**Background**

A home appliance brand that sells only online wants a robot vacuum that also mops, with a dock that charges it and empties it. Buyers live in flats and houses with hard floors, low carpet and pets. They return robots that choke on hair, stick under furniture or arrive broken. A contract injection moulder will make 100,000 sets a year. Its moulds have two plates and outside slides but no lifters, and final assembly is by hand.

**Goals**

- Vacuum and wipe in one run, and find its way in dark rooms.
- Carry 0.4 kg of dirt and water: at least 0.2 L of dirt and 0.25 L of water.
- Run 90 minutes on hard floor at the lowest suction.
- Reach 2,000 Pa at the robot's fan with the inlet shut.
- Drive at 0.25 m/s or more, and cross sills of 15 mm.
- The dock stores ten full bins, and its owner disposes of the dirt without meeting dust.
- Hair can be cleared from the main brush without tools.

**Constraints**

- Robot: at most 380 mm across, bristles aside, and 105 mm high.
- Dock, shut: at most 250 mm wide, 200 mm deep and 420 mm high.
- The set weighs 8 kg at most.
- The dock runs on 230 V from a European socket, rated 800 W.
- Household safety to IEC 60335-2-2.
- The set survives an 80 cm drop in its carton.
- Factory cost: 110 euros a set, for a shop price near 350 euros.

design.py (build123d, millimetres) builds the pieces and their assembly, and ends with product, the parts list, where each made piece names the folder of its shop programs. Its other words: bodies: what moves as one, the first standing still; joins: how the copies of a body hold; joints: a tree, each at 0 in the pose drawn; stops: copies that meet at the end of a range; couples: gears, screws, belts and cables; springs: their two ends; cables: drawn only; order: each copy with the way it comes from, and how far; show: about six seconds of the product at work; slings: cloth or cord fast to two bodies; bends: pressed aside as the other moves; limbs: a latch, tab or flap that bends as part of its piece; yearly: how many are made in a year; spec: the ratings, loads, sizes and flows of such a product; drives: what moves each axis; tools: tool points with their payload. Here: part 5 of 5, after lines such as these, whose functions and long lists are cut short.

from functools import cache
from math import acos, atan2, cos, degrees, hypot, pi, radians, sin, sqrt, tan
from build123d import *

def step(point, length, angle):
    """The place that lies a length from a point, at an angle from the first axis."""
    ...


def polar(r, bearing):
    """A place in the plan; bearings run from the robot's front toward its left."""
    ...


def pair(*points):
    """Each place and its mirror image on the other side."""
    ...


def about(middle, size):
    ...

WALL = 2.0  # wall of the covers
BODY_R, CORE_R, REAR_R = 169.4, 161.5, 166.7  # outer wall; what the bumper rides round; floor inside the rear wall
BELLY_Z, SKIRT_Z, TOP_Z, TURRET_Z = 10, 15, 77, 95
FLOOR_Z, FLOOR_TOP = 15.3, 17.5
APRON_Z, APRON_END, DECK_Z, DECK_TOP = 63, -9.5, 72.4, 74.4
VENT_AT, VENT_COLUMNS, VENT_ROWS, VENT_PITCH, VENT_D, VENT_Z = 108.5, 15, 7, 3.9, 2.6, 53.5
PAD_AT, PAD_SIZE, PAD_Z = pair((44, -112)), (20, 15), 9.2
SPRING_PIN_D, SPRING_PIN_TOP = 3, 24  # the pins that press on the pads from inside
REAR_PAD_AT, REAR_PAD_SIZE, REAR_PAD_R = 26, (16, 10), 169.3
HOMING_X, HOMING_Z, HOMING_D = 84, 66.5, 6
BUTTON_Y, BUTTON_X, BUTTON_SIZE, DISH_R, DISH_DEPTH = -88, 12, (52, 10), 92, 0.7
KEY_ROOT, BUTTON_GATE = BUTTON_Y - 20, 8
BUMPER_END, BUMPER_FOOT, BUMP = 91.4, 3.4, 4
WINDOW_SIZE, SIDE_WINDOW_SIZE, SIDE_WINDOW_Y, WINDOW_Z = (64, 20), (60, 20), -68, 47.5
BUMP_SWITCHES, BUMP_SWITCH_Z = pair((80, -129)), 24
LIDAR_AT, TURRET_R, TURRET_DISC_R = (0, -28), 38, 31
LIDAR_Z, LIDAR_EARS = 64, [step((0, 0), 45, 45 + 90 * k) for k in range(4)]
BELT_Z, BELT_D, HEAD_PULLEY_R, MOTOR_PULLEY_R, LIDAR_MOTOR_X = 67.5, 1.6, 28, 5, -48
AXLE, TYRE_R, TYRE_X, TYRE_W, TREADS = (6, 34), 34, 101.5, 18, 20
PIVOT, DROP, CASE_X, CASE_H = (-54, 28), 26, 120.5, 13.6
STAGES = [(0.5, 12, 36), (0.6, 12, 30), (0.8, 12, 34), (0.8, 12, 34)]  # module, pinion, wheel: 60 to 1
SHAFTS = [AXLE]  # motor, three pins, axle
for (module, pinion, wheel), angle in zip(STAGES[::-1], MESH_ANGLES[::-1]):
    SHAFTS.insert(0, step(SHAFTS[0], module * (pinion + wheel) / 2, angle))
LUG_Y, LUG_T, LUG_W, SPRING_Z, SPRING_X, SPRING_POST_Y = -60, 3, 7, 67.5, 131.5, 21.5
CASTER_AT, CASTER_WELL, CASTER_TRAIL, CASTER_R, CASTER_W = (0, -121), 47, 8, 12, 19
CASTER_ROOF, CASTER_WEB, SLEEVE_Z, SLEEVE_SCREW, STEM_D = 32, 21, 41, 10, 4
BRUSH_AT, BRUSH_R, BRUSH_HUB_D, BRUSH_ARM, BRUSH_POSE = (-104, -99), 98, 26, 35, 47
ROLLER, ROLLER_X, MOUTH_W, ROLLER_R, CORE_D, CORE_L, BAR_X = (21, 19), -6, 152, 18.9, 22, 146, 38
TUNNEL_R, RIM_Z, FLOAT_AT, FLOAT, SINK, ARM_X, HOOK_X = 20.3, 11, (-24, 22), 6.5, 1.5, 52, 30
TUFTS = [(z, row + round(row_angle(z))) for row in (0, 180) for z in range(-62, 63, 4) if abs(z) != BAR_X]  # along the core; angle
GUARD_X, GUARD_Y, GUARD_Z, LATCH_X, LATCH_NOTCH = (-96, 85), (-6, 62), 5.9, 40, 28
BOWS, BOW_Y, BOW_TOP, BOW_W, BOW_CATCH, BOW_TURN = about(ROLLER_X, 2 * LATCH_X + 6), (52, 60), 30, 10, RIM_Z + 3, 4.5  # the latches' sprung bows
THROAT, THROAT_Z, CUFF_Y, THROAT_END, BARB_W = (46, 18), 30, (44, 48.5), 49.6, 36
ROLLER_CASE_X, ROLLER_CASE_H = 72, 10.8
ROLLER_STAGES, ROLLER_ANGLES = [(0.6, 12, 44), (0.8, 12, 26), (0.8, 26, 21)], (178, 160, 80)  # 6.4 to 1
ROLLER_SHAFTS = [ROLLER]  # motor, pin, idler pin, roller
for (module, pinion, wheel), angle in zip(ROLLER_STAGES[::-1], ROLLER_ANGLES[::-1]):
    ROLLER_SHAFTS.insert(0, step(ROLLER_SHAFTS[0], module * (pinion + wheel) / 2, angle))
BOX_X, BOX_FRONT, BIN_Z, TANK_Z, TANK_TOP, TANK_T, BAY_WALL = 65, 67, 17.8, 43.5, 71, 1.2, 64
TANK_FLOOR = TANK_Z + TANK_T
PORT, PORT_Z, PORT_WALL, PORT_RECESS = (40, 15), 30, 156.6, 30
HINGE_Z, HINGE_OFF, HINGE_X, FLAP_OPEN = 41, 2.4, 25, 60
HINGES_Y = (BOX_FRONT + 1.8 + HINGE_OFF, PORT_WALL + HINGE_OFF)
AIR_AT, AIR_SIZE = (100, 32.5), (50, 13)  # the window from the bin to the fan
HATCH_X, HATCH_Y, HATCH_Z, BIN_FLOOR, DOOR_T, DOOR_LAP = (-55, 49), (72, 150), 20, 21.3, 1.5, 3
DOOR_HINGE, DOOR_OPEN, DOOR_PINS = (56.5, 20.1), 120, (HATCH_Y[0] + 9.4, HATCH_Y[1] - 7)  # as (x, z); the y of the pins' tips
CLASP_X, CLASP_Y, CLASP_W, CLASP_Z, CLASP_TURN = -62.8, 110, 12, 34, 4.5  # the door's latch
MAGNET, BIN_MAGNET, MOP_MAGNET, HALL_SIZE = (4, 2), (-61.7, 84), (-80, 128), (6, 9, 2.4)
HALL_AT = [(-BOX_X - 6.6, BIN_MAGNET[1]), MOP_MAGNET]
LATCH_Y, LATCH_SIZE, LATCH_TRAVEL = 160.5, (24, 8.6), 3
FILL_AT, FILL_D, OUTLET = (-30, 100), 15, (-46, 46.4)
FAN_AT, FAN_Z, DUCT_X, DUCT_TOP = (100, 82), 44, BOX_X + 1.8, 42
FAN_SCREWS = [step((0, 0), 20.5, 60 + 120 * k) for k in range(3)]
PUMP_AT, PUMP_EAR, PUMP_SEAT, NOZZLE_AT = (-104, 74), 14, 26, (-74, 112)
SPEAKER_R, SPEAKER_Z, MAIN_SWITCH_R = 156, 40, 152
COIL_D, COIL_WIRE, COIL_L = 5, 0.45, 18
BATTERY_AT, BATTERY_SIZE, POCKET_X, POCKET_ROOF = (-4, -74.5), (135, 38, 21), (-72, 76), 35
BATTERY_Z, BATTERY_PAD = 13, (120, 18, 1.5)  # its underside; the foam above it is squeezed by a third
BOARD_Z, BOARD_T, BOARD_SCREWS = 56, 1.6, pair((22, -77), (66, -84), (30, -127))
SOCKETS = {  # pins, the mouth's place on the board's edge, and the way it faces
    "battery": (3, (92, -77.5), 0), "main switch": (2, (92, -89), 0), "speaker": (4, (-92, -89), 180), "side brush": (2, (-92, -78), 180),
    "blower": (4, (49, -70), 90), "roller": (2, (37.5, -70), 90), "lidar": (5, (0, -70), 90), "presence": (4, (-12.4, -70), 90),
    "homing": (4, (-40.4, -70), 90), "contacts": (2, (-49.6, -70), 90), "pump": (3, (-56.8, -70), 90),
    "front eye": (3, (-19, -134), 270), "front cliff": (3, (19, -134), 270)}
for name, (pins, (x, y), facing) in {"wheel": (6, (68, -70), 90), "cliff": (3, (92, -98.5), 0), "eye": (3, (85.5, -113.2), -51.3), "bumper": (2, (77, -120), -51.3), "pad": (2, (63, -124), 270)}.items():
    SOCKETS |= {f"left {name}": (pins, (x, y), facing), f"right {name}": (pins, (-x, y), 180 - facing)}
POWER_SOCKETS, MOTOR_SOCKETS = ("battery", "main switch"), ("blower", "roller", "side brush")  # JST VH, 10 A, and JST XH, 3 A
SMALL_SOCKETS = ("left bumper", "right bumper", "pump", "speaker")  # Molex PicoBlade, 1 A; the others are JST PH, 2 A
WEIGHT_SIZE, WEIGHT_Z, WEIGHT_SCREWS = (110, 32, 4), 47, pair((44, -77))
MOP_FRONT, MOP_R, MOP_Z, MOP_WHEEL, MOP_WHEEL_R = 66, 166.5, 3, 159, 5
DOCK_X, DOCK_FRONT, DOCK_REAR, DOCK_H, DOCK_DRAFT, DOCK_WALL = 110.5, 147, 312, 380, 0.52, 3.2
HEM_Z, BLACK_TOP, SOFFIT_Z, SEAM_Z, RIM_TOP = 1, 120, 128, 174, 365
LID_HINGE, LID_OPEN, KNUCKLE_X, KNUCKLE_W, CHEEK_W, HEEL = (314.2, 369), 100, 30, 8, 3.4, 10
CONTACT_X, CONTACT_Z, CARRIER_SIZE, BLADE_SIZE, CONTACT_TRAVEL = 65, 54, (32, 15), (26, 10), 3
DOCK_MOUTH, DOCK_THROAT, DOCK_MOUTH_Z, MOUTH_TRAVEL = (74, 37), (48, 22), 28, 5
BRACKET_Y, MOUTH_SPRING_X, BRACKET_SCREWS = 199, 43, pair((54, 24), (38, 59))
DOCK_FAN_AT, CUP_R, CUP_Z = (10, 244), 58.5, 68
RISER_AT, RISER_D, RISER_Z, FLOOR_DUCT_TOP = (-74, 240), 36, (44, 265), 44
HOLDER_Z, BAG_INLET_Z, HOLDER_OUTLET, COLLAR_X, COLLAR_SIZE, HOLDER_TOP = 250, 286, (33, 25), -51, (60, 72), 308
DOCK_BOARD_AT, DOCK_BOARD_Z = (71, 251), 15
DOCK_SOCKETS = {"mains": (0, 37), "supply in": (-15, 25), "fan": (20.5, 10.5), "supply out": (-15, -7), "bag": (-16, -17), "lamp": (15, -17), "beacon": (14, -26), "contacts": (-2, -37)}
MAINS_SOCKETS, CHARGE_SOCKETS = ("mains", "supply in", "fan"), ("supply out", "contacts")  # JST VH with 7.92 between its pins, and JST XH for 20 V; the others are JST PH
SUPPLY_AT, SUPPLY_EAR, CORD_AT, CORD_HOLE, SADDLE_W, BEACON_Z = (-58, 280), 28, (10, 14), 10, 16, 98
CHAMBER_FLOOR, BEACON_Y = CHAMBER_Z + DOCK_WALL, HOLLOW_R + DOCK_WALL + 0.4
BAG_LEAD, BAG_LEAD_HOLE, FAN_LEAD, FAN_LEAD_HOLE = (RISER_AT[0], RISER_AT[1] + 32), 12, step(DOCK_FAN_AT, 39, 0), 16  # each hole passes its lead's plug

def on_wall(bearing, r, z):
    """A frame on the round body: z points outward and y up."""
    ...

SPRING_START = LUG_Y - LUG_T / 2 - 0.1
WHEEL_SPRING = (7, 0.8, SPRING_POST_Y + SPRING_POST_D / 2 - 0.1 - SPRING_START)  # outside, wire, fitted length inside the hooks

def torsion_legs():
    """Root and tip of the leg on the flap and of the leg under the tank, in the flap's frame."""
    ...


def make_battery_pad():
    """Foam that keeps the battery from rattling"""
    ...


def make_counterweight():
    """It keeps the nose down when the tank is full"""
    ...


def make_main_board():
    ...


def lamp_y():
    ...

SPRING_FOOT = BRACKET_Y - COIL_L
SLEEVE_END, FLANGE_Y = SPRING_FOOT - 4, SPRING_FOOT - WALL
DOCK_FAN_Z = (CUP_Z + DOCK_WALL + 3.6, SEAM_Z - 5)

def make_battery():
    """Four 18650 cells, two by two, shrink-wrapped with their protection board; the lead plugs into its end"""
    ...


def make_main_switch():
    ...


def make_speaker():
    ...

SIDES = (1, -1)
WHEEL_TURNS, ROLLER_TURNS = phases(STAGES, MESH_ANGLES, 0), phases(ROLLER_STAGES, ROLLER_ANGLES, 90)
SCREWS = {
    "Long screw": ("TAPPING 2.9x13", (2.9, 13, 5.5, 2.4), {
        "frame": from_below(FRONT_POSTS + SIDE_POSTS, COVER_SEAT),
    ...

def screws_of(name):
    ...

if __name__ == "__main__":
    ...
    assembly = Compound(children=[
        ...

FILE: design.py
        Pos(0, WEIGHT_SCREWS[0][1], WEIGHT_Z) * make_counterweight(),  # Counterweight-1
        Pos(0, 0, BOARD_Z) * make_main_board(),  # Main board-1
        Pos(*BATTERY_AT, BATTERY_Z + BATTERY_SIZE[2] / 2) * make_battery(),  # Battery-1
        Pos(*BATTERY_AT, BATTERY_Z + BATTERY_SIZE[2]) * make_battery_pad(),  # Battery pad-1
        Location((*polar(MAIN_SWITCH_R, VENT_AT), FLOOR_TOP + 2), (0, 0, VENT_AT)) * make_main_switch(),  # Main switch-1
        on_wall(-VENT_AT, SPEAKER_R, SPEAKER_Z) * make_speaker(),  # Speaker-1
        *screws_of("Long screw"),  # Long screw
        *screws_of("Screw"),  # Screw
        *screws_of("Small screw"),  # Small screw
        *screws_of("Switch screw"),  # Switch screw
        *screws_of("Motor screw"),  # Motor screw
        *screws_of("Fan screw"),  # Fan screw
        *screws_of("Washer screw"),  # Washer screw
    ])

# ---------------------------------------------------------------- the product

WHITE, BLACK, GREY = "#f2f2f2 plastic", "#1c1c1e plastic", "#4a4a4c plastic"
MADE = [  # material, finish, pieces
    ("ABS", WHITE, "Chassis, Bottom cover, Upper frame, Top disc, Button strip, Bumper, Lower strip"),
    ("PC-ABS", WHITE, "Turret cap, Turret disc"),
    ("ABS", BLACK, "Left wheel cover, Right wheel cover, Wheel hub, Roller housing, Roller drive end, Roller free end, Fan duct, Exhaust duct, Mouth carrier, Floor duct, Riser, Bag holder"),
    ("PC-ABS", BLACK, "Left gear case, Right gear case, Left gear lid, Right gear lid, Roller gear case, Roller gear lid"),
    ("ABS", GREY, "Roller guard, Bin flap, Bin latch"),
    ("ABS", "#232f9a plastic", "Roller core"),
    ("ABS", "clear grey plastic", "Dust bin, Bin door, Water tank, Tank lid"),
    ("ABS V0", WHITE, "Sole plate, Duct cover, Lower shell, Upper shell, Bag chamber, Lid base, Lid top, Contact carrier"),
    ("ABS V0", BLACK, "Front bracket"),
    ("PP V0", BLACK, "Fan housing"),
    ("PP", GREY, "Fan screen"),
    ("PC", "#2e2e30 plastic", "Front window, Left window, Right window"),
    ("PC V0", "#141414 plastic", "Black front"),
    ("PC", "#4f9fd0 plastic", "Mop plate, Mop manifold"),
    ("acrylic", "#ffffff plastic", "Light guide"),
    ("acetal (POM)", "#eeeadf plastic", "Wheel pinion, Second gear, Axle gear, Roller pinion, Roller idler, Caster sleeve"),
    ("PA6", "#d9d2b8 plastic", "First gear, Third gear, Roller first gear, Roller socket gear"),
    ("acetal (POM)", WHITE, "Caster body"),
    ("acetal (POM)", "#b5402a plastic", "Bearing cap"),
    ("PA6", BLACK, "Caster roller, Mop wheel"),
    ("TPE", "#1a1a1a rubber", "Tyre, Brush hub"),
    ("TPE", "#303032 rubber", "Dock mouth"),
    ("TPE", "#ececec rubber", "Side flap"),
    ("rubber EPDM", "#b9babf rubber", "Rub rail"),
    ("rubber EPDM", "#262626 rubber", "Guard lip, Fan foot, Fan ring"),
    ("silicone", "#77777a rubber", "Bellows, Roller bellows, Filler plug"),
    ("foam", "#303030 foam", "Filter seal, Door seal, Nozzle seal, Fan seal, Lid seal, Duct gasket, Sound pad, Motor filter, Exhaust filter, Battery pad"),
    ("felt", "#d8d4c8 felt", "Felt washer"),
    ("fabric", "#d6d5d0 fabric", "Mop cloth"),
    ("brass C260", "nickel", "Charging pad, Rear contact, Dock contact"),
    ("stainless spring steel 301", "stainless steel", "Bumper spring, Flap spring"),
    ("spring steel", "steel", "Wheel spring, Return spring"),
    ("cold-heading steel C10C", "zinc steel", "Wheel axle, Caster stem, Pivot pin, Caster axle, Roller axle, Mop wheel axle, Lid pin, Door pin"),
    ("steel DC01", "zinc steel", "Counterweight"),
    ("FR4", "green", "Main board, Dock board"),
]
pieces = {name: {"folder": name.lower().replace(" ", "_"), "material": material, "finish": finish} for material, finish, names in MADE for name in names.split(", ")}


def buy(name, sold_as, material=None, finish=None, grams=None, **more):
    pieces[name] = {key: value for key, value in dict(bought=sold_as, material=material, finish=finish, grams=grams, **more).items() if value is not None}


def tapped(d, pitch, points, z0, z1):
    return [{"male": False, "d": d, "pitch": pitch, "from": [x, y, z0], "to": [x, y, z1]} for x, y in points]


for name, (sold_as, *_) in SCREWS.items():
    buy(name, sold_as)
buy("Washer screw", SCREWS["Washer screw"][0], "steel", "zinc steel", 1.2, threads=[{"male": True, "d": 2.9, "pitch": -1.1, "from": [0, 0, 0], "to": [0, 0, -6.5]}])
for name, sold_as in (("Gear pin", "ISO2338 2x14"), ("Roller gear pin", "ISO2338 2x12"), ("Caster clip", "DIN6799 3.2"), ("Foot", "FOOT 10x3"), ("Magnet", "MAGNET 4x2")):
    buy(name, sold_as)
WHEEL_MOTOR = "brushed DC motor 370, 14.4 V 5 W, 6000 rpm, 25 mN m at stall, knurled shaft, with Hall encoder"
ROLLER_MOTOR = "brushed DC motor 385, 14.4 V 12 W, 9500 rpm, 45 mN m at stall, knurled shaft, with PTC against a jam"
BRUSH_DRIVE = "flat side brush gear motor 14.4 V 2 W, 50:1, 160 rpm, square shaft with barb, with PTC against a jam"
LIDAR = "360 degree triangulation lidar with belt motor, 5 V 2 W, 5 rev/s"
BLOWER = "centrifugal blower fan with brushless motor and driver, 14.4 V 35 W, 18000 rpm, 2700 Pa, M3 inserts"
DOCK_FAN = "vacuum fan with universal motor 230 V 800 W, double-insulated (class II), ball bearings, suppression chokes and thermal cut-out, 17 kPa"
SWITCH = "subminiature microswitch with lever, 13 x 6, 3 A"
buy("Wheel motor", WHEEL_MOTOR, "steel", "zinc steel", 38, threads=tapped(2.5, 0.45, pair((8.5, 0)), 0, -3.4))
buy("Wheel rotor", WHEEL_MOTOR, "steel", "steel", 17)
buy("Roller motor", ROLLER_MOTOR, "steel", "zinc steel", 52, threads=tapped(2.5, 0.45, pair((8, 0)), 0, -3.4))
buy("Roller rotor", ROLLER_MOTOR, "steel", "steel", 24)
buy("Brush gearmotor", BRUSH_DRIVE, "ABS", BLACK, 52)
buy("Brush shaft", BRUSH_DRIVE, "acetal", WHITE, 3)
buy("Lidar base", LIDAR, "ABS", BLACK, 110)
buy("Lidar head", LIDAR, "ABS", "#c8c8c8 plastic", 62)
buy("Lidar pulley", LIDAR, "acetal", WHITE, 7)
buy("Lidar belt", LIDAR, "rubber", "#d9822b rubber", 1)
buy("Blower", BLOWER, "PA6-GF30", "#e8e8e2 plastic", 125, threads=tapped(3, 0.5, FAN_SCREWS, DUCT_TOP, DUCT_TOP + 5.5))
buy("Impeller", BLOWER, "PA6-GF30", BLACK, 35)
buy("Dock fan", DOCK_FAN, "steel", "zinc steel", 800)
buy("Dock fan rotor", DOCK_FAN, "steel", "aluminium", 360)
buy("Microswitch", SWITCH, "PBT", BLACK, 0.5)
for name in ("Switch lever", "Bag switch lever"):
    buy(name, SWITCH, "stainless spring steel 301", "stainless steel", 0.1, flexible=True)
buy("Axle bush", "sintered bronze bush 5 x 9 x 8", "sintered bronze", "bronze", 2.4)
for name, sold_as, grams in (("Drive bearing", "sealed ball bearing 6700-2RS 10 x 15 x 4", (1.2, 0.6)), ("Lid bearing", "shielded ball bearing MR74-ZZ 4 x 7 x 2.5", (0.2, 0.1))):
    for ring, weight in zip((name, f"{name} ring"), grams):
        buy(ring, sold_as, "bearing steel 100Cr6", "steel", weight)
buy("Brush tuft", "bundle of nylon bristles 0.15 x 72", "PA6", BLACK, 0.8, flexible=True)
buy("Roller tuft", "tuft of nylon bristles 0.15 x 10 with anchor wire", "PA6", BLACK, 0.03, flexible=True)
buy("Pump", "micro diaphragm water pump 5 V 1 W, 1 to 4 mL/min pulsed", "ABS", WHITE, 22)
buy("Check valve", "silicone check valve with socket for a 5.2 spout", "silicone", "#d8d8d8 rubber", 1)
buy("Outlet valve", "silicone slit valve for a bore of 3, opens at 1 kPa", "silicone", "#d8d8d8 rubber", 0.1)
buy("Filter", "pleated filter cartridge with mesh, soft frame and pull tab, 62 x 62 x 11", "TPE", "#f5f2e8 plastic", 12)
buy("Battery", "lithium-ion battery pack 4S1P 18650, 14.4 V 3.2 Ah, with protection board, thermistor and socket", "ABS", "#2a6fd6 plastic", 205)
buy("Cliff sensor", "clip-in infrared cliff sensor module 3.3 V", "PC", "#c9c9cc plastic", 3)
buy("Hall sensor", "omnipolar Hall switch sensor module 3.3 V, 2 mT", "FR4", BLACK, 0.3)
buy("Spring pin", "spring-loaded contact pin 2 A, press-in barrel 3, stroke 3, solder tail", "brass C360", "gold", 0.5)
buy("Infrared module", "infrared obstacle and homing sensor module 3.3 V", "FR4", BLACK, 2)
buy("Homing receiver", "infrared homing receiver sensor 38 kHz 3.3 V", "PC", BLACK, 1)
buy("Main switch", "slide switch 30 V 6 A", "PBT", BLACK, 3)
buy("Speaker", "voice prompt speaker, 8 ohm 0.5 W, 28 across", "steel", "zinc steel", 7)
buy("Hook tape", "hook and loop tape 60 x 20, 2 thick when closed, self-adhesive hook side, sew-on loop side", "fabric", "#f0f0f0 fabric", 0.8)
buy("Power supply", "enclosed power supply 230 V to 20 V 1.2 A, class II, with fuse", "PC V0", BLACK, 75)
buy("Beacon", "infrared homing beacon module 5 V", "FR4", BLACK, 3)
buy("Lamp", "white LED module with socket, 5 V 0.05 W", "FR4", WHITE, 0.5)
buy("Dust bag", "fleece dust bag with sealing collar", "fabric", "#f4f1e6 fabric", 34)
buy("Cord grip", "strain relief cord grip with two flanges, hole 10, round cord 5.8", "PVC", WHITE, 1.5)
for name, hole, grams in (("Fan grommet", FAN_LEAD_HOLE, 1.6), ("Bag grommet", BAG_LEAD_HOLE, 1)):
    buy(name, f"slit rubber cable grommet, hole {hole}, wall {DOCK_WALL}", "rubber", "#1a1a1a rubber", grams)
buy("Mains plug", "mains plug CEE 7/17 250 V 16 A on 1.2 m of H05VV-F 2 x 0.75 cord", "PVC", WHITE, 95)
for name in ("Bumper spring", "Flap spring", "Bellows", "Roller bellows"):
    pieces[name]["flexible"] = True
for name in ("Charging pad", "Rear contact", "Dock contact"):
    pieces[name]["set"] = True


def named(piece, *numbers):
    return [f"{piece}-{k}" for k in numbers or (1,)]


def each(names, k=1):
    return [f"{name}-{k}" for name in names.split(", ")]


def screws(*uses):
    """The copies that hold these things."""
    return [f"{name}-{k + 1}" for name, (_, _, places) in SCREWS.items() for k, use in enumerate(use for use, group in places.items() for _ in group) if use in uses]


X, Y, Z, NX, NY, NZ = [1, 0, 0], [0, 1, 0], [0, 0, 1], [-1, 0, 0], [0, -1, 0], [0, 0, -1]
TUFT_NAMES = named("Roller tuft", *range(1, len(TUFTS) + 1))
WINDOWS = each("Front window, Left window, Right window")
bodies = {
    "dock": each("Sole plate"),
    "chassis": each("Chassis, Bottom cover, Upper frame, Top disc, Button strip, Turret cap, Turret disc, Lidar base, Lidar belt, Side flap, Bumper spring, Left wheel cover, Right wheel cover, Caster sleeve, Brush gearmotor, Filter seal, Fan duct, Fan seal, Blower, Exhaust duct, Pump, Check valve, Roller bellows, Mop plate, Mop manifold, Nozzle seal, Mop cloth, Mop wheel axle, Counterweight, Main board, Battery, Battery pad, Main switch, Speaker")
    + [c for k in (1, 2) for c in each("Charging pad, Spring pin, Rear contact, Homing receiver, Hall sensor, Pivot pin, Wheel spring", k)] + named("Cliff sensor", 1, 2, 3) + named("Hook tape", 1, 2, 3) + named("Microswitch", 1, 2, 3, 4) + named("Switch lever", 1, 2, 3, 4) + named("Magnet", 2)
    + screws("frame", "wheel covers", "duct", "frame rear", "cover", "board", "lidar", "pump", "weight", "sleeve", "leaf", "brush", "fan", "saddles", "switch 1", "switch 2", "switch 3", "switch 4"),
    "bumper": each("Bumper, Lower strip, Rub rail") + WINDOWS + named("Infrared module", 1, 2, 3) + screws("strip"),
    "lidar": each("Lidar head"), "lidar motor": each("Lidar pulley"), "fan": each("Impeller"),
    "caster": each("Caster body, Caster stem, Caster clip, Caster axle"), "caster roller": each("Caster roller"), "mop wheel": each("Mop wheel"),
    "side brush": each("Brush shaft, Brush hub") + named("Brush tuft", 1, 2, 3),
    "roller housing": each("Roller housing, Roller guard, Guard lip, Bearing cap, Roller gear case, Roller gear lid, Drive bearing, Lid bearing, Roller motor") + named("Roller gear pin", 1, 2) + screws("roller case", "roller lid", "roller motor"),
    "roller": each("Roller core, Roller drive end, Roller free end, Roller axle, Roller socket gear, Drive bearing ring, Lid bearing ring") + named("Felt washer", 1, 2) + TUFT_NAMES,  # the socket gear stays in its case when the roller is taken out
    "roller idler": each("Roller idler"), "roller gear": each("Roller first gear"), "roller motor": each("Roller rotor, Roller pinion"),
    "bin": each("Dust bin, Water tank, Tank lid, Filler plug, Outlet valve, Filter, Magnet") + named("Door pin", 1, 2) + named("Flap spring", 1, 2) + named("Return spring", 5),
    "bin door": each("Bin door, Door seal"), "bin latch": each("Bin latch"), "inlet flap": each("Bin flap"), "emptying flap": each("Bin flap", 2),
    "dock lid": each("Lid base, Lid top, Lid seal"), "bag": each("Dust bag"), "dock fan": each("Dock fan rotor"), "dock mouth": each("Dock mouth, Mouth carrier"),
    "left contact": each("Contact carrier, Dock contact"), "right contact": each("Contact carrier, Dock contact", 2),
}
joints, couples, stops, springs, drives, limbs = [], [], [], [], [], []
joins = [[f"{a}-1" if "-" not in a else a, f"{b}-1" if "-" not in b else b, how] for a, b, how in (
    ("Top disc", "Upper frame", "snap"), ("Turret disc", "Turret cap", "weld"), ("Side flap", "Upper frame", "snap"), ("Rub rail", "Bumper", "glue"),
    ("Caster stem", "Caster body", "press"), ("Caster axle", "Caster body", "press"), ("Caster clip", "Caster stem", "snap"), ("Brush hub", "Brush shaft", "snap"),
    ("Roller guard", "Roller housing", "snap"), ("Guard lip", "Roller guard", "glue"), ("Roller pinion", "Roller rotor", "press"),
    ("Drive bearing", "Roller gear case", "press"), ("Lid bearing", "Roller gear lid", "press"), ("Drive bearing ring", "Roller socket gear", "press"), ("Lid bearing ring", "Roller socket gear", "press"),
    ("Roller drive end", "Roller core", "weld"), ("Roller free end", "Roller core", "weld"), ("Roller axle", "Roller free end", "press"),
    ("Water tank", "Dust bin", "weld"), ("Tank lid", "Water tank", "weld"), ("Filler plug", "Tank lid", "snap"), ("Outlet valve", "Water tank", "press"), ("Filter", "Dust bin", "snap"),
    ("Filter seal", "Fan duct", "glue"), ("Exhaust duct", "Blower", "glue"), ("Roller bellows", "Chassis", "snap"), ("Check valve", "Chassis", "snap"), ("Battery pad", "Chassis", "glue"),
    ("Door seal", "Bin door", "glue"), ("Magnet", "Dust bin", "glue"), ("Magnet-2", "Mop plate", "glue"), ("Mop manifold", "Mop plate", "weld"), ("Nozzle seal", "Mop manifold", "glue"),
    ("Mop plate", "Chassis", "snap"), ("Mop wheel axle", "Mop plate", "press"), ("Main switch", "Chassis", "glue"), ("Speaker", "Chassis", "glue"),
    ("Lid top", "Lid base", "weld"), ("Lid seal", "Lid base", "glue"), ("Light guide", "Upper shell", "glue"), ("Lamp", "Light guide", "glue"), ("Fan seal", "Fan duct", "glue"), ("Beacon", "Black front", "glue"),
    ("Dock mouth", "Mouth carrier", "press"), ("Bellows-1", "Front bracket", "snap"), ("Riser", "Bag chamber", "glue"), ("Bag holder", "Riser", "glue"),
    ("Fan screen", "Bag chamber", "rests"), ("Duct gasket", "Duct cover", "glue"), ("Exhaust filter", "Lower shell", "glue"), ("Fan grommet", "Fan housing", "snap"), ("Bag grommet", "Bag chamber", "snap"))]
for piece, count, host, how in (("Charging pad", 2, "Bottom cover", "stake"), ("Rear contact", 2, "Upper frame", "stake"), ("Homing receiver", 2, "Upper frame", "glue"), ("Cliff sensor", 3, "Chassis", "snap"),
                                ("Brush tuft", 3, "Brush hub", "overmould"), ("Roller tuft", len(TUFTS), "Roller core", "press"),  # each tuft is held by an anchor wire that bites into its hole
                                ("Hook tape", 3, "Mop plate", "glue"), ("Hook tape", 3, "Mop cloth", "sew"),
                                ("Roller gear pin", 2, "Roller gear case", "press"), ("Lid pin", 2, "Upper shell", "press"), ("Door pin", 2, "Dust bin", "press"), ("Spring pin", 2, "Chassis", "press"), ("Hall sensor", 2, "Chassis", "glue"),
                                ("Sound pad", 2, "Lower shell", "glue"), ("Foot", 4, "Sole plate", "glue")):
    joins += [[copy, f"{host}-1", how] for copy in named(piece, *range(1, count + 1))]
joins += [join for k, pane in enumerate(WINDOWS) for join in ([pane, "Bumper-1", "glue"], [f"Infrared module-{k + 1}", pane, "glue"])] + [[*each("Dock contact, Contact carrier", k), "stake"] for k in (1, 2)]


def joint(name, kind, on, at, axis, span=None, moves=None, **more):
    joints.append({"name": name, "type": kind, "on": on, "moves": moves or name, "at": list(at), "axis": axis, **({"range": span} if span else {}), **more})


def stop(name, at, first, second):
    stops.append({"joint": name, "at": at, "between": [first, second]})


def drive(name, case, rotor, rated, peak, rpm):
    drives.append({"joint": name, "by": [case, rotor], "rated": rated, "peak": peak, "speed": rpm * 6, "brake": False})


def spring(copy, first, start, second, end):
    springs.append({"copy": copy, "from": [first, list(start)], "to": [second, list(end)]})


def gear_train(on, x, shafts, stages, names, gears):
    """A hinge for each shaft, and a couple from each to the next toward the output."""
    for name, place in zip(names[::-1], shafts[::-1]):
        joint(name, "hinge", on, (x, *place), X)
    for k, (_, pinion, wheel) in list(enumerate(stages))[::-1]:
        couples.append({"follows": names[k], "drive": names[k + 1], "ratio": -wheel / pinion, "between": gears[k:k + 2]})


joint("travel", "slide", "dock", (0, 0, AXLE[1]), NY, [0, 400], "chassis", loose=True)  # the robot only stands at its dock, and rolls and steers freely on its two wheels
for k, side, hand in ((1, 1, "left"), (2, -1, "right")):
    case, lid, cover = (f"{hand.title()} {name}-1" for name in ("gear case", "gear lid", "wheel cover"))
    pins, arm = named("Gear pin", 3 * k - 2, 3 * k - 1, 3 * k), f"{hand} arm"
    train = [f"{hand} {name}" for name in ("motor", "first gear", "second gear", "third gear", "wheel")]
    bodies[arm] = [case, lid, *each("Wheel motor, Axle bush", k), *pins, *screws(f"{hand} lid", f"{hand} motor")]
    bodies.update(zip(train, (each(names, k) for names in ("Wheel rotor, Wheel pinion", "First gear", "Second gear", "Third gear", "Axle gear, Wheel axle, Wheel hub, Tyre"))))
    joins += [[copy, case, "press"] for copy in pins + each("Axle bush", k)]  # the pins are also borne by the lid, between two shoulders
    joins += [[f"Pivot pin-{k}", cover, "press"], [*each("Tyre, Wheel hub", k), "overmould"]]
    joins += [[*each(names, k), "press"] for names in ("Wheel pinion, Wheel rotor", "Axle gear, Wheel axle", "Wheel hub, Wheel axle")]
    joint(arm, "hinge", "chassis", (side * (CASE_X + 7), *PIVOT), NX, [0, DROP], lifted=True, holds_by="load")
    stop(arm, 0, case, cover)
    stop(arm, DROP, case, cover)
    gear_train(arm, side * (CASE_X + 7), SHAFTS, STAGES, train, each("Wheel pinion, First gear, Second gear, Third gear, Axle gear", k))
    drive(train[-1], *each("Wheel motor, Wheel rotor", k), 0.2, 0.5, 82)
    spring(f"Wheel spring-{k}", arm, (side * SPRING_X, SPRING_START, SPRING_Z), "chassis", (side * SPRING_X, SPRING_START + WHEEL_SPRING[2], SPRING_Z))
    joint(f"{hand} contact", "slide", "dock", (side * CONTACT_X, SLEEVE_END, CONTACT_Z), Y, [0, CONTACT_TRAVEL])
    stop(f"{hand} contact", 0, f"Contact carrier-{k}", "Black front-1")
    stop(f"{hand} contact", CONTACT_TRAVEL, f"Contact carrier-{k}", "Front bracket-1")
    for copy, body, x, z in ((k, f"{hand} contact", CONTACT_X - 9, CONTACT_Z), (k + 2, "dock mouth", MOUTH_SPRING_X, DOCK_MOUTH_Z)):
        spring(f"Return spring-{copy}", body, (side * x, SPRING_FOOT, z), "dock", (side * x, BRACKET_Y, z))
joint("caster", "hinge", "chassis", (*CASTER_AT, SLEEVE_Z), Z)
joint("caster roller", "hinge", "caster", (0, CASTER_AT[1] + CASTER_TRAIL, CASTER_R), X)
joint("mop wheel", "hinge", "chassis", (0, MOP_WHEEL, MOP_WHEEL_R), X)
joint("side brush", "hinge", "chassis", (*BRUSH_AT, FLOOR_TOP), Z)
joint("roller housing", "hinge", "chassis", (ROLLER_X, *FLOAT_AT), X, [-SINK, FLOAT], lifted=True, holds_by="load")  # it rests on the floor by its bristles
gear_train("roller housing", ROLLER_CASE_X + 5, ROLLER_SHAFTS, ROLLER_STAGES, ["roller motor", "roller gear", "roller idler", "roller"], each("Roller pinion, Roller first gear, Roller idler, Roller socket gear"))
joint("lidar", "hinge", "chassis", (*LIDAR_AT, LIDAR_Z), Z)
joint("lidar motor", "hinge", "chassis", (LIDAR_AT[0] + LIDAR_MOTOR_X, LIDAR_AT[1], LIDAR_Z), Z)
couples.append({"follows": "lidar motor", "drive": "lidar", "between": each("Lidar pulley, Lidar head"), "belt": "Lidar belt-1"})
joint("fan", "hinge", "chassis", (*FAN_AT, FAN_Z + 20), Z)
joint("bumper", "slide", "chassis", (0, -CORE_R, FLOOR_Z), Y, [0, BUMP])  # it also gives 3 mm to either side, along the flanks of its guides
BIN_OUT = 150
joint("bin", "slide", "chassis", (0, BOX_FRONT, TANK_Z), Y, [0, BIN_OUT], comes_out=True, after={"bin latch": LATCH_TRAVEL}, holds_by=each("Bin latch, Upper frame"))
joint("bin door", "hinge", "bin", (DOOR_HINGE[0], CLASP_Y, DOOR_HINGE[1]), NY, [0, DOOR_OPEN], after={"bin": BIN_OUT, "door latch": CLASP_TURN}, lifted=True, holds_by=each("Bin door, Dust bin"))
joint("bin latch", "slide", "bin", (0, LATCH_Y, TANK_TOP), NZ, [0, LATCH_TRAVEL])
spring("Return spring-5", "bin", (0, LATCH_Y, TANK_FLOOR), "bin latch", (0, LATCH_Y, TANK_FLOOR + COIL_L))
for k, name, y in zip((1, 2), ("inlet flap", "emptying flap"), HINGES_Y):
    joint(name, "hinge", "bin", (0, y, HINGE_Z), X, [0, FLAP_OPEN], holds_by="load")
    stop(name, 0, f"Bin flap-{k}", "Dust bin-1")
    stop(name, FLAP_OPEN, f"Bin flap-{k}", "Water tank-1")
    on_flap, on_tank = ((u, y + w, HINGE_Z - v) for _, (u, v, w) in torsion_legs())
    spring(f"Flap spring-{k}", name, on_flap, "bin", on_tank)
joint("dock lid", "hinge", "dock", (0, *LID_HINGE), NX, [0, LID_OPEN], holds_by="hand")
joint("bag", "slide", "dock", (COLLAR_X, RISER_AT[1], BAG_INLET_Z), Z, [0, 180], comes_out=True, after={"dock lid": LID_OPEN}, holds_by="hand")
joint("dock mouth", "slide", "dock", (0, FLANGE_Y, DOCK_MOUTH_Z), Y, [0, MOUTH_TRAVEL])
joint("dock fan", "hinge", "dock", (*DOCK_FAN_AT, DOCK_FAN_Z[0] + 40), Z)
for name, at, between in (("roller housing", -SINK, "Roller housing, Chassis"), ("roller housing", FLOAT, "Roller housing, Chassis"), ("bumper", 0, "Lower strip, Chassis"), ("bumper", BUMP, "Lower strip, Chassis"),
                          ("bin latch", 0, "Bin latch, Tank lid"), ("bin latch", LATCH_TRAVEL, "Bin latch, Water tank"), ("bin door", DOOR_OPEN, "Bin door, Dust bin"),
                          ("dock lid", LID_OPEN, "Lid base, Upper shell"), ("bag", 0, "Dust bag, Bag holder"),
                          ("dock mouth", 0, "Mouth carrier, Black front"), ("dock mouth", MOUTH_TRAVEL, "Mouth carrier, Front bracket")):
    stop(name, at, *each(between))
drive("roller", "Roller motor-1", "Roller rotor-1", 0.06, 0.2, 1100)
drive("side brush", "Brush gearmotor-1", "Brush shaft-1", 0.04, 0.12, 160)
drive("lidar", "Lidar base-1", "Lidar pulley-1", 0.004, 0.01, 300)
drive("fan", "Blower-1", "Impeller-1", 0.014, 0.02, 18000)
drive("dock fan", "Dock fan-1", "Dock fan rotor-1", 0.16, 0.3, 30000)


def limb(name, piece, xs, ys, zs, at, axis, turn):
    limbs.append({"name": name, "of": f"{piece}-1", "box": [list(corner) for corner in zip(*map(sorted, (xs, ys, zs)))], "at": list(at), "axis": axis, "range": [0, turn]})


for side, hand in zip(SIDES, ("left", "right")):
    limb(f"{hand} key", "Button strip", (0, side * BUTTON_SIZE[0]), (KEY_ROOT, BUTTON_Y + BUTTON_SIZE[1]), (BOARD_Z, TOP_Z), (side * BUTTON_X, KEY_ROOT, DECK_TOP - 0.5), NX, 1.4)
    x, y = ROLLER_X + side * LATCH_X, sum(BOW_Y) / 2
    limb(f"{hand} guard latch", "Roller guard", about(x, LATCH_NOTCH - 2), (y, GUARD_Y[1]), (0, BOW_TOP + 1), (x, y, BOW_TOP - WALL / 2), NX, BOW_TURN)
limb("door latch", "Bin door", about(CLASP_X, 4), about(CLASP_Y, CLASP_W + 2), (BIN_FLOOR - 0.8, TANK_Z), (CLASP_X + 1.2, CLASP_Y, BIN_FLOOR - 0.8), Y, CLASP_TURN)


def put(what, way=None, travel=40, **more):
    """A step of the order; what is a list of copies, or the names of pieces."""
    what = [name if name[0] == "@" or "-" in name else f"{name}-1" for name in what.split(", ")] if isinstance(what, str) else what
    return {"put": what, **({"from": [round(v, 4) for v in way], "travel": travel} if way else {}), **more}


def group(name, *steps):
    return {"group": name, "steps": list(steps)}


def outward(bearing, sign=1):
    return [*polar(sign, bearing), 0]


def wheel_module(k, side, hand):
    out, inward = [side, 0, 0], [-side, 0, 0]
    case, lid, cover = (f"{hand.title()} {name}" for name in ("gear case", "gear lid", "wheel cover"))
    return [
        group(f"{hand} axle", put(each("Wheel axle", k)), put(each("Axle gear", k), out, 20)),
        group(f"{hand} wheel", put(each("Wheel hub", k)), put(each("Tyre", k), inward, 25)),  # the tyre is moulded onto the hub
        group(f"{hand} arm", put(case), put(named("Gear pin", 3 * k - 2, 3 * k - 1, 3 * k), out, 20), put(each("Axle bush", k), inward, 15),
              put(each("Wheel motor, Wheel rotor", k), inward, 15), put(screws(f"{hand} motor"), out, 20), put(each("Wheel pinion", k), out, 15), put(f"@{hand} axle", out, 40),
              *[put(each(gear, k), out, 20) for gear in ("First gear", "Second gear", "Third gear")], put(lid, out, 10), put(screws(f"{hand} lid"), out, 15), put(f"@{hand} wheel", inward, 25)),
        group(f"{hand} module", put(cover), put(f"@{hand} arm", NZ, 70), put(each("Pivot pin", k), out, 65), put(each("Microswitch, Switch lever", k), Z, 10), put(screws(f"switch {k}"), Z, 15), put(each("Wheel spring", k), Z, 15)),
    ]


TUFT_WAYS = sorted({a for _, a in TUFTS})
order = [
    # the dock, from its sole upward
    put("Sole plate"), put(named("Foot", 1, 2, 3, 4), NZ, 10),
    *[group(f"contact {k}", put(each("Contact carrier", k)), put(each("Dock contact", k), outward(-side * REAR_PAD_AT), 10)) for k, side in zip((1, 2), SIDES)],
    group("mouth", put("Mouth carrier"), put("Dock mouth", NY, 10)),
    group("bracket", put("Front bracket"), put("Bellows-1", NY, 10), put(named("Return spring", 1, 2, 3, 4), NY, 30)),
    group("front", put("Black front"), put("Beacon", Y, 15), put("@contact 1", Y), put("@contact 2", Y), put("@mouth", Y), put("@bracket", Y), put(screws("bracket"), Y, 15)),
    put("@front", Z, 30), put(screws("bracket foot"), Y, 15), put("Floor duct", Z, 70), put(screws("floor duct"), NZ, 15),
    group("duct cover", put("Duct cover"), put("Duct gasket", Z, 35)), put("@duct cover", NZ, 35), put(screws("duct cover"), NZ, 15),
    put("Dock board, Power supply", Z), put(screws("dock board", "supply"), Z, 15), put("Cord grip", Z, 15),  # every lead is plugged into the dock's board before the lower shell goes on
    put("Fan housing", Z, 30), put(screws("fan housing"), Z, 120), put("Fan foot", Z, 110), put("Dock fan, Dock fan rotor", Z, 110), put("Fan ring", Z, 20), put("Fan grommet", NZ, 10),
    group("lower shell", put("Lower shell"), put("Sound pad-1", NX, 20), put("Sound pad-2", X, 20), put("Exhaust filter", NY, 20)),
    put("@lower shell", Z, 280), put(screws("shell"), NZ, 15),
    group("lamp", put("Light guide"), put("Lamp", Y, 10)), group("upper shell", put("Upper shell"), put("@lamp", NZ, 15)), put("@upper shell", Z, 110),
    group("holder", put("Bag holder"), put("Microswitch-5, Bag switch lever-1", Z, 10), put(screws("switch 5"), Z, 15)),
    group("chamber", put("Bag chamber"), put("Riser", NZ, 100), put("@holder", Z, 130)),
    put("@chamber", Z, 330), put(screws("chamber"), Z, 20), put("Bag grommet", Z, 15), put("Motor filter", Z, 20), put("Fan screen", Z, 20), put("Dust bag", Z, 190),
    group("lid", put("Lid base"), put("Lid top", Z, 10), put("Lid seal", NZ, 10)), put("@lid", Z, 20), put("Lid pin-1", X, 20), put("Lid pin-2", NX, 20), put("Mains plug", Y, 20),
    # the robot's modules
    *wheel_module(1, 1, "left"), *wheel_module(2, -1, "right"),
    group("caster", put("Caster body"), put("Caster stem", NZ, 45), group("caster roller", put("Caster roller"), put("Caster axle", X, 30)), put("@caster roller", NZ, 25)),
    group("roller", put("Roller core"), *[put([n for n, (_, a) in zip(TUFT_NAMES, TUFTS) if a == way], [0, *step((0, 0), 1, way + ROLLER_TURNS[-1])], 8) for way in TUFT_WAYS],
          put("Roller drive end", X, 12), put("Roller free end", NX, 12), put("Roller axle", NX, 12), put("Felt washer-1", X, 12), put("Felt washer-2", NX, 12)),
    group("roller with cap", put("@roller"), put("Bearing cap", NX, 12)),
    group("roller motor", put("Roller motor, Roller rotor"), put("Roller pinion", X, 10)),
    group("roller drive", put("Roller gear case"), put(named("Roller gear pin", 1, 2), X, 15), put("Drive bearing, Drive bearing ring", X, 15), put("@roller motor", NX, 15), put(screws("roller motor"), X, 15)),
    group("roller lid", put("Roller gear lid"), put("Lid bearing, Lid bearing ring", NX, 10)),
    group("guard", put("Roller guard"), put("Guard lip", NZ, 10)),
    group("roller module", put("Roller housing"), put("@roller with cap", NZ, 40), put("@roller drive", X, 50), put(screws("roller case"), X, 15),
          *[put(gear, X, 15) for gear in ("Roller socket gear", "Roller first gear", "Roller idler", "@roller lid")], put(screws("roller lid"), X, 15)),
    group("fan", put("Fan duct"), put("Filter seal", NX, 10), put("Fan seal", Z, 10), put("Blower, Impeller", Z, 15), put(screws("fan"), NZ, 30), put("Exhaust duct", X, 10)),
    group("turret", put("Turret cap"), put("Turret disc", Z, 10)),
    group("upper frame", put("Upper frame"), put("@turret", NZ, 40), put("Lidar base, Lidar head, Lidar pulley, Lidar belt", NZ, 40), put(screws("lidar"), NZ, 15), put("Side flap", X, 10),
          *[put(each("Rear contact", k), outward(180 + side * REAR_PAD_AT), 10) for k, side in zip((1, 2), SIDES)], put(named("Homing receiver", 1, 2), Y, 12)),
    group("bumper", put("Bumper"), put("Rub rail", NY, 15), *[put([copy], way, 15) for k, (pane, way) in enumerate(zip(WINDOWS, (Y, NX, X))) for copy in (pane, f"Infrared module-{k + 1}")]),
    group("bottom cover", put("Bottom cover"), put(named("Charging pad", 1, 2), NZ, 10)),
    group("side brush", put("Brush hub"), *[put(each("Brush tuft", k + 1), [*step((0, 0), 1, BRUSH_POSE + 120 * k), 0], 15) for k in range(3)]),  # the hub is moulded over the bristles
    group("mop", put("Mop plate"), group("mop wheel", put("Mop wheel"), put("Mop wheel axle", X, 15)), put("@mop wheel", NZ, 15), put(named("Hook tape", 1, 2, 3), NZ, 10), put("Mop cloth", NZ, 10),
          put("Mop manifold", Z, 15), put("Nozzle seal", Z, 10), put("Magnet-2", Z, 10)),
    *[group(f"flap {k}", put(each("Bin flap", k)), put(each("Flap spring", k), X, 12)) for k in (1, 2)],
    group("door", put("Bin door"), put("Door seal", Z, 10)),
    group("bin", put("Dust bin"), put("@flap 1", Z, 30), put("@flap 2", Z, 30), put("Water tank", Z, 10), put("Return spring-5", Z, 30), put("Bin latch", Z, 30), put("Tank lid", Z, 10), put("Filler plug", Z, 10), put("Outlet valve", NY, 8),
          put("Magnet", NZ, 10), put("Filter", NZ, 40), put("@door", NZ, 30), put("Door pin-1", NY, 20), put("Door pin-2", Y, 20)),
    # the robot, on its chassis
    group("robot", put("Chassis"), put(named("Cliff sensor", 1, 2, 3), Z, 15), put(named("Hall sensor", 1, 2), Z, 15), put(named("Spring pin", 1, 2), NZ, 15), put("Caster sleeve", Z, 15), put(screws("sleeve"), Z, 15), put("@caster", NZ, 45), put("Caster clip", NX, 6),
          put("Bumper spring", Z, 15), put(screws("leaf"), Z, 15), put("Microswitch-3, Switch lever-3", Z, 10), put("Microswitch-4, Switch lever-4", Z, 10), put(screws("switch 3", "switch 4"), Z, 15),
          put("Brush gearmotor, Brush shaft", Z, 30), put(screws("brush"), Z, 15), put("@left module", Z, 60), put("@right module", Z, 60), put(screws("wheel covers"), Z, 15),
          put("@roller module", path=[[0, 0, 5], [0, -3, 0], [0, 0, 55]]),  # its rear goes under the chassis' stops, then its pins drop into their saddles
          put(screws("saddles"), Z, 15), put("Roller bellows", Y, 30), put("Check valve", Z, 15),
          put("Pump, Main switch, Speaker, Counterweight", Z, 40), put(screws("pump", "weight"), Z, 15), put("@fan", Z, 50), put(screws("duct"), NZ, 15), put("Main board", Z, 15), put(screws("board"), Z, 15),
          put("@bumper", Z, 70), put("@bin", Y, BIN_OUT),  # the bin can as well be slid in last, its latch giving way
          put("@upper frame", Z, 70), put(screws("frame rear"), NZ, 15), put("Button strip", Z, 20), put("Top disc", Z, 30),  # the frame's leads are plugged while it hangs above; their loops then lie under the lidar
          put("Lower strip", NZ, 15), put(screws("strip"), NZ, 15), put("Battery pad", NZ, 30), put("Battery", NZ, 30), put("@bottom cover", NZ, 20), put(screws("frame", "cover"), NZ, 20),
          put("@guard", NZ, 20), put("@side brush", NZ, 15), put("@mop", NZ, 20)),
    put("@robot", NY, 60),
]


def cable(d, finish, corners, body="chassis", end=None):
    """A lead along straight runs with round bends; its last point may lie on another body."""
    points = [Vector(*corner) for corner in corners]
    ways = [(b - a).normalized() for a, b in zip(points, points[1:])]
    wants = [0] + [3.8 * d * tan(radians(u.get_angle(v)) / 2) for u, v in zip(ways, ways[1:])] + [0]
    share = [min(1, (b - a).length / max(p + q, 0.1)) for a, b, p, q in zip(points, points[1:], wants, wants[1:])]
    through = [(points[0], ways[0])]
    for k in range(1, len(points) - 1):
        reach = wants[k] * min(share[k - 1], share[k])
        before, after, turn = ways[k - 1], ways[k], radians(ways[k - 1].get_angle(ways[k]))
        crown = [(points[k] + (after - before).normalized() * reach * tan(turn / 4), (before + after).normalized())] if turn > 0.7 else []
        through += [(points[k] - before * reach, before), *crown, (points[k] + after * reach, after)]
    through.append((points[-1], ways[-1]))
    through = [a for a, b in zip(through, through[1:]) if (a[0] - b[0]).length > 1 or a is through[0]] + through[-1:]
    through = [[body, [round(v, 2) for v in point], [round(v, 3) for v in way]] for point, way in through]
    through[-1][0] = end or body
    return {"d": d, "finish": f"{finish} rubber", "through": through}


def twin(d, finishes, corners, body="chassis", end=None):
    """Two leads that run side by side."""
    points = [Vector(*corner) for corner in corners]
    ways = [(b - a).normalized() for a, b in zip(points, points[1:])]
    aside = (Vector(1, 0, 0) if abs(ways[0].Z) > 0.9 else ways[0].cross(Vector(0, 0, 1))).normalized() * (d / 2 + 0.05)
    offsets = [aside]
    for before, after in zip(ways, ways[1:]):
        mitre = (before + after).normalized()
        offsets.append(aside - before * (aside.dot(mitre) / before.dot(mitre)))
        aside -= mitre * 2 * aside.dot(mitre)
    return [cable(d, finish, [tuple(p + offset * side) for p, offset in zip(points, offsets + [aside])], body, end) for side, finish in zip((1, -1), finishes)]


def plugged(name, run, aside=0):
    """A lead's first two corners: the mouth of a socket on the main board, and a place straight before it."""
    _, place, facing = SOCKETS[name]
    mouth, z = step(place, aside, facing - 90), BOARD_Z + BOARD_T + (4.4 if name in POWER_SOCKETS else 3 if name in MOTOR_SOCKETS else 1.8 if name in SMALL_SOCKETS else 2.4)
    return [(*mouth, z), (*step(mouth, run, facing), z)]

def docked(name, top, aside=0):
    """The same for an upright socket on the dock's board."""
    x, y = DOCK_BOARD_AT[0] + DOCK_SOCKETS[name][0] + aside, DOCK_BOARD_AT[1] + DOCK_SOCKETS[name][1]
    return [(x, y, DOCK_BOARD_Z + BOARD_T + (10 if name in MAINS_SOCKETS else 7 if name in CHARGE_SOCKETS else 6)), (x, y, top)]


# Rails of the robot
#   14.4 V, 5 A: the battery (own protection board, thermistor), through the main switch and a 7 A fuse
#   5 V, 1.5 A: step-down converter on the main board; 3.3 V, 0.6 A: regulator from 5 V
#   20 V, 1.2 A: the dock's supply, through the rear contacts or the underside pads and a diode each, to the charger
#   the charger is a CN3704 of its own: 1 A, then 16.8 V within 1%; it trickles a flat battery, reads the thermistor, and stops when the current has fallen
# Each load, its driver or input, and its socket on the main board (the lead has the socket's name)
#   wheel motors, 14.4 V: a DRV8870 bridge each, which brakes and limits them to 0.6 A, or 0.5 N m at the wheel; Hall encoder and lift switch to inputs: left wheel, right wheel
#   roller motor, 14.4 V, 0.9 A (3 A in a jam), and side brush, 0.15 A (0.4 A in a jam): low-side MOSFETs with diodes, and a PTC in each motor: roller, side brush
#   the controller reads these four motors' currents at shunts, and stops one that is jammed
#   blower, 14.4 V, 2.4 A: its own driver, with a speed output and a tacho input: blower
#   lidar, 5 V, 0.4 A: serial input, and a MOSFET for its motor: lidar; pump, 5 V, 0.2 A, and speaker: MOSFETs: pump, speaker
#   cliff sensors, infrared modules, homing receivers and bumper switches, 3.3 V: inputs: cliff, eye, homing, bumper
#   Hall sensors, 3.3 V: the blower runs only with the bin in, and the pump only with the mop on: presence
#   a divider tells the controller that the contacts touch, and it asks for an emptying by pulses of 40 mA on them: contacts, pad
#   there is no stop button: a lift or cliff signal stops all motors, and the main switch cuts the battery
# Rails of the dock
#   230 V, 4 A: cord, 5 A fuse, varistor and X2 capacitor, then the supply, and the 16 A relay that runs the fan, with a snubber; 20 V, 1.2 A: supply; 5 V, 0.1 A: regulator
#   the controller reads the bag switch and the contacts' current, and drives the relay, the contacts' switch, the beacon and the lamp
BATTERY_PLUG_Z = BATTERY_Z + BATTERY_SIZE[2] / 2 + 8
DC, AC, SIGNAL = ("red", "black"), ("brown", "blue"), ("grey", "white")
cables = [
    # the battery's lead has a loop, so that it is plugged in before the battery is pushed up into its pocket
    *twin(1.9, DC, plugged("battery", 13) + [(106, -82, 42), (100, -112, 38), (82, -112, 40), (84, -73, 44), (67, -73, 44), (67, -73, BATTERY_PLUG_Z)]),
    cable(1, "white", plugged("battery", 13, 3.2) + [(103, -85, 45), (98, -108, 42), (85, -108, 44), (83, -76.2, 47), (67, -76.2, 47), (67, -76.2, BATTERY_PLUG_Z)]),
    *twin(1.8, ("red", "red"), plugged("main switch", 18) + [(124, -88, 34), (147, -62, 33), (141.3, -20, 33), (141.3, 26, 28), (146.4, 40.6, 28)]),
    *twin(1, DC, plugged("speaker", 18) + [(-124, -88, 34), (-147, -62, 33), (-141.3, -20, 33), (-141.3, 20, 33), (-134, 38, 36), (*polar(SPEAKER_R - 2.5, -VENT_AT), SPEAKER_Z)]),
    *twin(1.7, DC, plugged("blower", 12) + [(52, -40, 68), (70, 10, 68), (90, 69.5, 66.5)]),
    *twin(1.4, DC, plugged("roller", 16) + [(38, -40, 55), (32, -20, 55), (32, ROLLER_SHAFTS[0][0] - 1, ROLLER_SHAFTS[0][1] + 9)], end="roller housing"),
    *twin(1.2, DC, plugged("side brush", 11) + [(-103, -89, 44), (-89.2, -102, 44)]),
    *twin(1.3, ("red", "grey"), plugged("lidar", 6.5) + [(21, -62, 56), (28, -48, 42), (20, -20, 34), (-22, -20, 34), (-22, -44, 34), (0, -44, 34), (0, -44, LIDAR_Z - 13 + WALL)]),
    *twin(1, DC, plugged("pump", 10) + [(-73, -42, 56), (-76, 30, 58), (-88, 54, 42), (-98.5, 56, 33.5)]),
    cable(1.8, "grey", plugged("front eye", 10) + [(-7, -152, 49), (-4, 7 - BODY_R, WINDOW_Z)], end="bumper"),
    cable(1.8, "grey", plugged("front cliff", 10) + [(19, -147, 36), (9, -149.5, FLOOR_TOP + 4)]),
    cable(1.4, "red", plugged("contacts", 11, 1) + [(-48, -45, 23), (-48, -20, 23), (-48, -9, 52), (-48, 21, 62), (67, 21, 64), (67, 60, 68), (67, 112, 68), (67, 137, 59), (*polar(165.6, 180 - REAR_PAD_AT), 59.3)]),
    cable(1.4, "black", plugged("contacts", 11, -1) + [(-51, -45, 23), (-51, -20, 23), (-51, -9, 52), (-69, 20, 60), (-69, 50, 62), (-67, 137, 59), (*polar(165.6, REAR_PAD_AT - 180), 59.3)]),
    cable(1.6, "grey", plugged("homing", 11, 1.5) + [(-38, -45, 23), (-38, -20, 23), (-40, -9, 52), (-42, 18, 56), (62, 18, 66), (72, 40, 69.5), (72, 70, 69.5), (HOMING_X - 2, 118, 68), (HOMING_X, 137.7, HOMING_Z)]),
    cable(1.6, "grey", plugged("homing", 11, -1.5) + [(-42, -45, 23), (-42, -20, 23), (-44, -9, 52), (-68, 16, 65), (-80, 66, 66), (-HOMING_X, 137.7, HOMING_Z)]),
    *twin(0.9, SIGNAL, plugged("presence", 6, 2) + [(-26, -61, 54), (-58, -54, 52), (-74, -36, 51), (-74, 24, 54), (-72, 58, 54), (*HALL_AT[0], 34), (*HALL_AT[0], FLOOR_TOP + HALL_SIZE[2])]),
    *twin(0.9, SIGNAL, plugged("presence", 6, -2) + [(-28, -63.5, 54), (-60, -56, 52), (-76, -38, 51), (-77, 24, 54), (-78, 62, 54), (-82, 120, 48), (*HALL_AT[1], 34), (*HALL_AT[1], FLOOR_TOP + HALL_SIZE[2])]),
    # water, in hose of bore 2 that is pushed over the barbs: check valve to pump, and pump to the nozzle over the mop
    cable(3, "clear", [(OUTLET[0], BAY_WALL - 14, OUTLET[1]), (OUTLET[0], 36, OUTLET[1]), (-82, 36, 51), (-106, 108, 59), (PUMP_AT[0] - 4, 108, PUMP_SEAT + 6), (PUMP_AT[0] - 4, PUMP_AT[1] + 20, PUMP_SEAT + 6)]),
    cable(3, "clear", [(PUMP_AT[0] + 4, PUMP_AT[1] + 20, PUMP_SEAT + 6), (PUMP_AT[0] + 4, 110, PUMP_SEAT + 6), (*NOZZLE_AT, 38), (*NOZZLE_AT, FLOOR_TOP + 7)]),
    cable(5.8, "white", [(-26, DOCK_REAR + 32, 18), (CORD_AT[0], DOCK_REAR + 32, CORD_AT[1]), (CORD_AT[0], DOCK_REAR - 11, CORD_AT[1])], "dock"),
    *[cable(2, core, docked("mains", 44 + k, 4 * k) + [(30, 289 + k, 40 + k), (CORD_AT[0] + 1.3 * k, 289 + k, CORD_AT[1]), (CORD_AT[0] + 1.3 * k, DOCK_REAR - 11, CORD_AT[1])], "dock") for k, core in ((-1, "brown"), (1, "blue"))],
    *twin(1.9, AC, docked("supply in", 54) + [(44, 294, 54), (-14, 296, 42), (SUPPLY_AT[0] + 24, 287, 33)], "dock"),
    *twin(1.5, DC, docked("supply out", 33) + [(38, 254, 33), (20, 265, 33), (-20, 265, 52), (-46, 274, 54), (-46, 274, DOCK_BOARD_Z + 24)], "dock"),
    *twin(2, AC, docked("fan", 45) + [(*FAN_LEAD, 48), (*FAN_LEAD, CUP_Z + 9), (FAN_LEAD[0] - 4, FAN_LEAD[1], DOCK_FAN_Z[0] + 9.6)], "dock"),
    cable(1.6, "red", docked("contacts", CONTACT_Z, 1) + [(70, 180, CONTACT_Z), (66.4, 160.4, CONTACT_Z + 4.7)], "dock", "left contact"),
    cable(1.6, "black", docked("contacts", 38, -1) + [(60, 224, CONTACT_Z), (-50, 222, CONTACT_Z), (-70, 212, CONTACT_Z), (-70, 180, CONTACT_Z), (-66.4, 160.4, CONTACT_Z + 4.7)], "dock", "right contact"),
    cable(1.8, "grey", docked("beacon", 72) + [(70, 196, 90), (30, 184, BEACON_Z), (9, BEACON_Y + 4.6, BEACON_Z)], "dock"),
    # the lamp's and the bag switch's leads have loops, so that their upper ends are plugged in before the upper shell and the chamber are seated
    *twin(1, DC, docked("lamp", 84) + [(80, 195, 140), (50, 172, 142), (-50, 172, 142), (-50, 160, 158), (0, 157.5, 158), (0, lamp_y() + 6.3, SEAM_Z + 2.4)], "dock"),
    *twin(1, SIGNAL, docked("bag", 40) + [(30, 232, 58), (-30, 250, 60), (-56, 288, 62), (-58, 292, 150), (-84, 292, 150), (-86, 290, 66), (*BAG_LEAD, 66), (*BAG_LEAD, 326), (-61.6, 245.2, HOLDER_TOP + 7.2)], "dock"),
]
for side, hand in zip(SIDES, ("left", "right")):
    over = lambda *corners: [(side * x, y, z) for x, y, z in corners]
    cables += [
        *twin(1.6, ("red", "blue"), plugged(f"{hand} wheel", 9, side * 2) + over((74, -53, 69.5), (88, -43, 69.5), (88.5, SHAFTS[0][0] + 3, SHAFTS[0][1] + 10.8)), end=f"{hand} arm"),
        *twin(1, SIGNAL, plugged(f"{hand} wheel", 12, side * -4) + over((67, -46, 67.3), (77, -29.3, 67.3), (113.5, -29.3, 67.3))),
        cable(1.6, "grey", plugged(f"{hand} wheel", 12, side * -1.3) + over((74, -46, 69.8), (88, -39.6, 69.8), (88.5, -39.8, SHAFTS[0][1] + 8.8)), end=f"{hand} arm"),
        cable(1.8, "grey", plugged(f"{hand} cliff", 16) + over((123, -91, 30), (146.5, -62, 28), (146.5, -44, 28), (146, -37, FLOOR_TOP + 4))),
        cable(1.8, "grey", plugged(f"{hand} eye", 10) + over((108, -108, 52), (130, -86, WINDOW_Z), (143.1, -76, WINDOW_Z)), end="bumper"),
        *twin(1, SIGNAL, plugged(f"{hand} bumper", 10) + over((83, -127, 40), (80, -124.8, BUMP_SWITCH_Z + 3.2))),
        cable(1.4, "red" if side > 0 else "black", plugged(f"{hand} pad", 8, side) + over((60, -130, 42), (*PAD_AT[0], 38), (*PAD_AT[0], SPRING_PIN_TOP))),
    ]

RUN = 300


def running(at, seconds, **more):
    turn = lambda r: degrees(at / r)
    return {"move": {"travel": at, "left wheel": turn(TYRE_R), "right wheel": turn(TYRE_R), "caster roller": turn(CASTER_R), "mop wheel": turn(MOP_WHEEL_R), **{name.replace("_", " "): value for name, value in more.items()}}, "seconds": seconds}


product = {
    "name": "Robot vacuum and mop with self-emptying dock",
    "yearly": 100000,
    "pieces": pieces, "bodies": bodies, "joins": joins, "joints": joints, "couples": couples, "stops": stops, "springs": springs, "drives": drives,
    "bends": [["Bumper spring-1", "Bumper-1"], ["Switch lever-1", "Left gear case-1"], ["Switch lever-2", "Right gear case-1"], ["Switch lever-3", "Bumper-1"], ["Switch lever-4", "Bumper-1"], ["Bag switch lever-1", "Dust bag-1"]],
    "limbs": limbs,
    "slings": [["Bellows-1", "dock", "dock mouth"], ["Roller bellows-1", "chassis", "roller housing"]],
    "cables": cables,
    "order": order,
    "tools": [{"on": "Dust bin-1", "at": [0, 115, TANK_Z], "payload_kg": 0.4}],
    "show": [
        running(RUN, 2.5, side_brush=720, roller=1440, lidar=1080, fan=2880),
        {"move": {"bumper": BUMP, "roller housing": FLOAT, "inlet flap": FLAP_OPEN, "side brush": 840, "lidar": 1260}, "seconds": 0.4},
        {"move": {"bumper": 0, "roller housing": 0, "inlet flap": 0, "caster": 180, "lidar": 1440}, "seconds": 0.4},
        running(0, 2, side_brush=1440, roller=2880, lidar=2160, fan=5760),
        {"move": {"emptying flap": FLAP_OPEN, "dock fan": 1440}, "seconds": 0.7},
        {"move": {"emptying flap": 0, "dock lid": LID_OPEN}, "seconds": 1},
    ],
    "spec": {"grams": 6860, "size": [None, None, DOCK_H], "volts": 230, "watts": 800,
             "flows": [{"of": "air", "in": [0, THROAT_END - 4, THROAT_Z], "out": [0, AIR_AT[0], PORT_Z], "open": {"inlet flap": FLAP_OPEN}, "bore": 10},
                       {"of": "air", "in": [0, AIR_AT[0], PORT_Z], "out": [COLLAR_X + 30, RISER_AT[1], BAG_INLET_Z], "open": {"emptying flap": FLAP_OPEN}, "bore": 10}]},
}
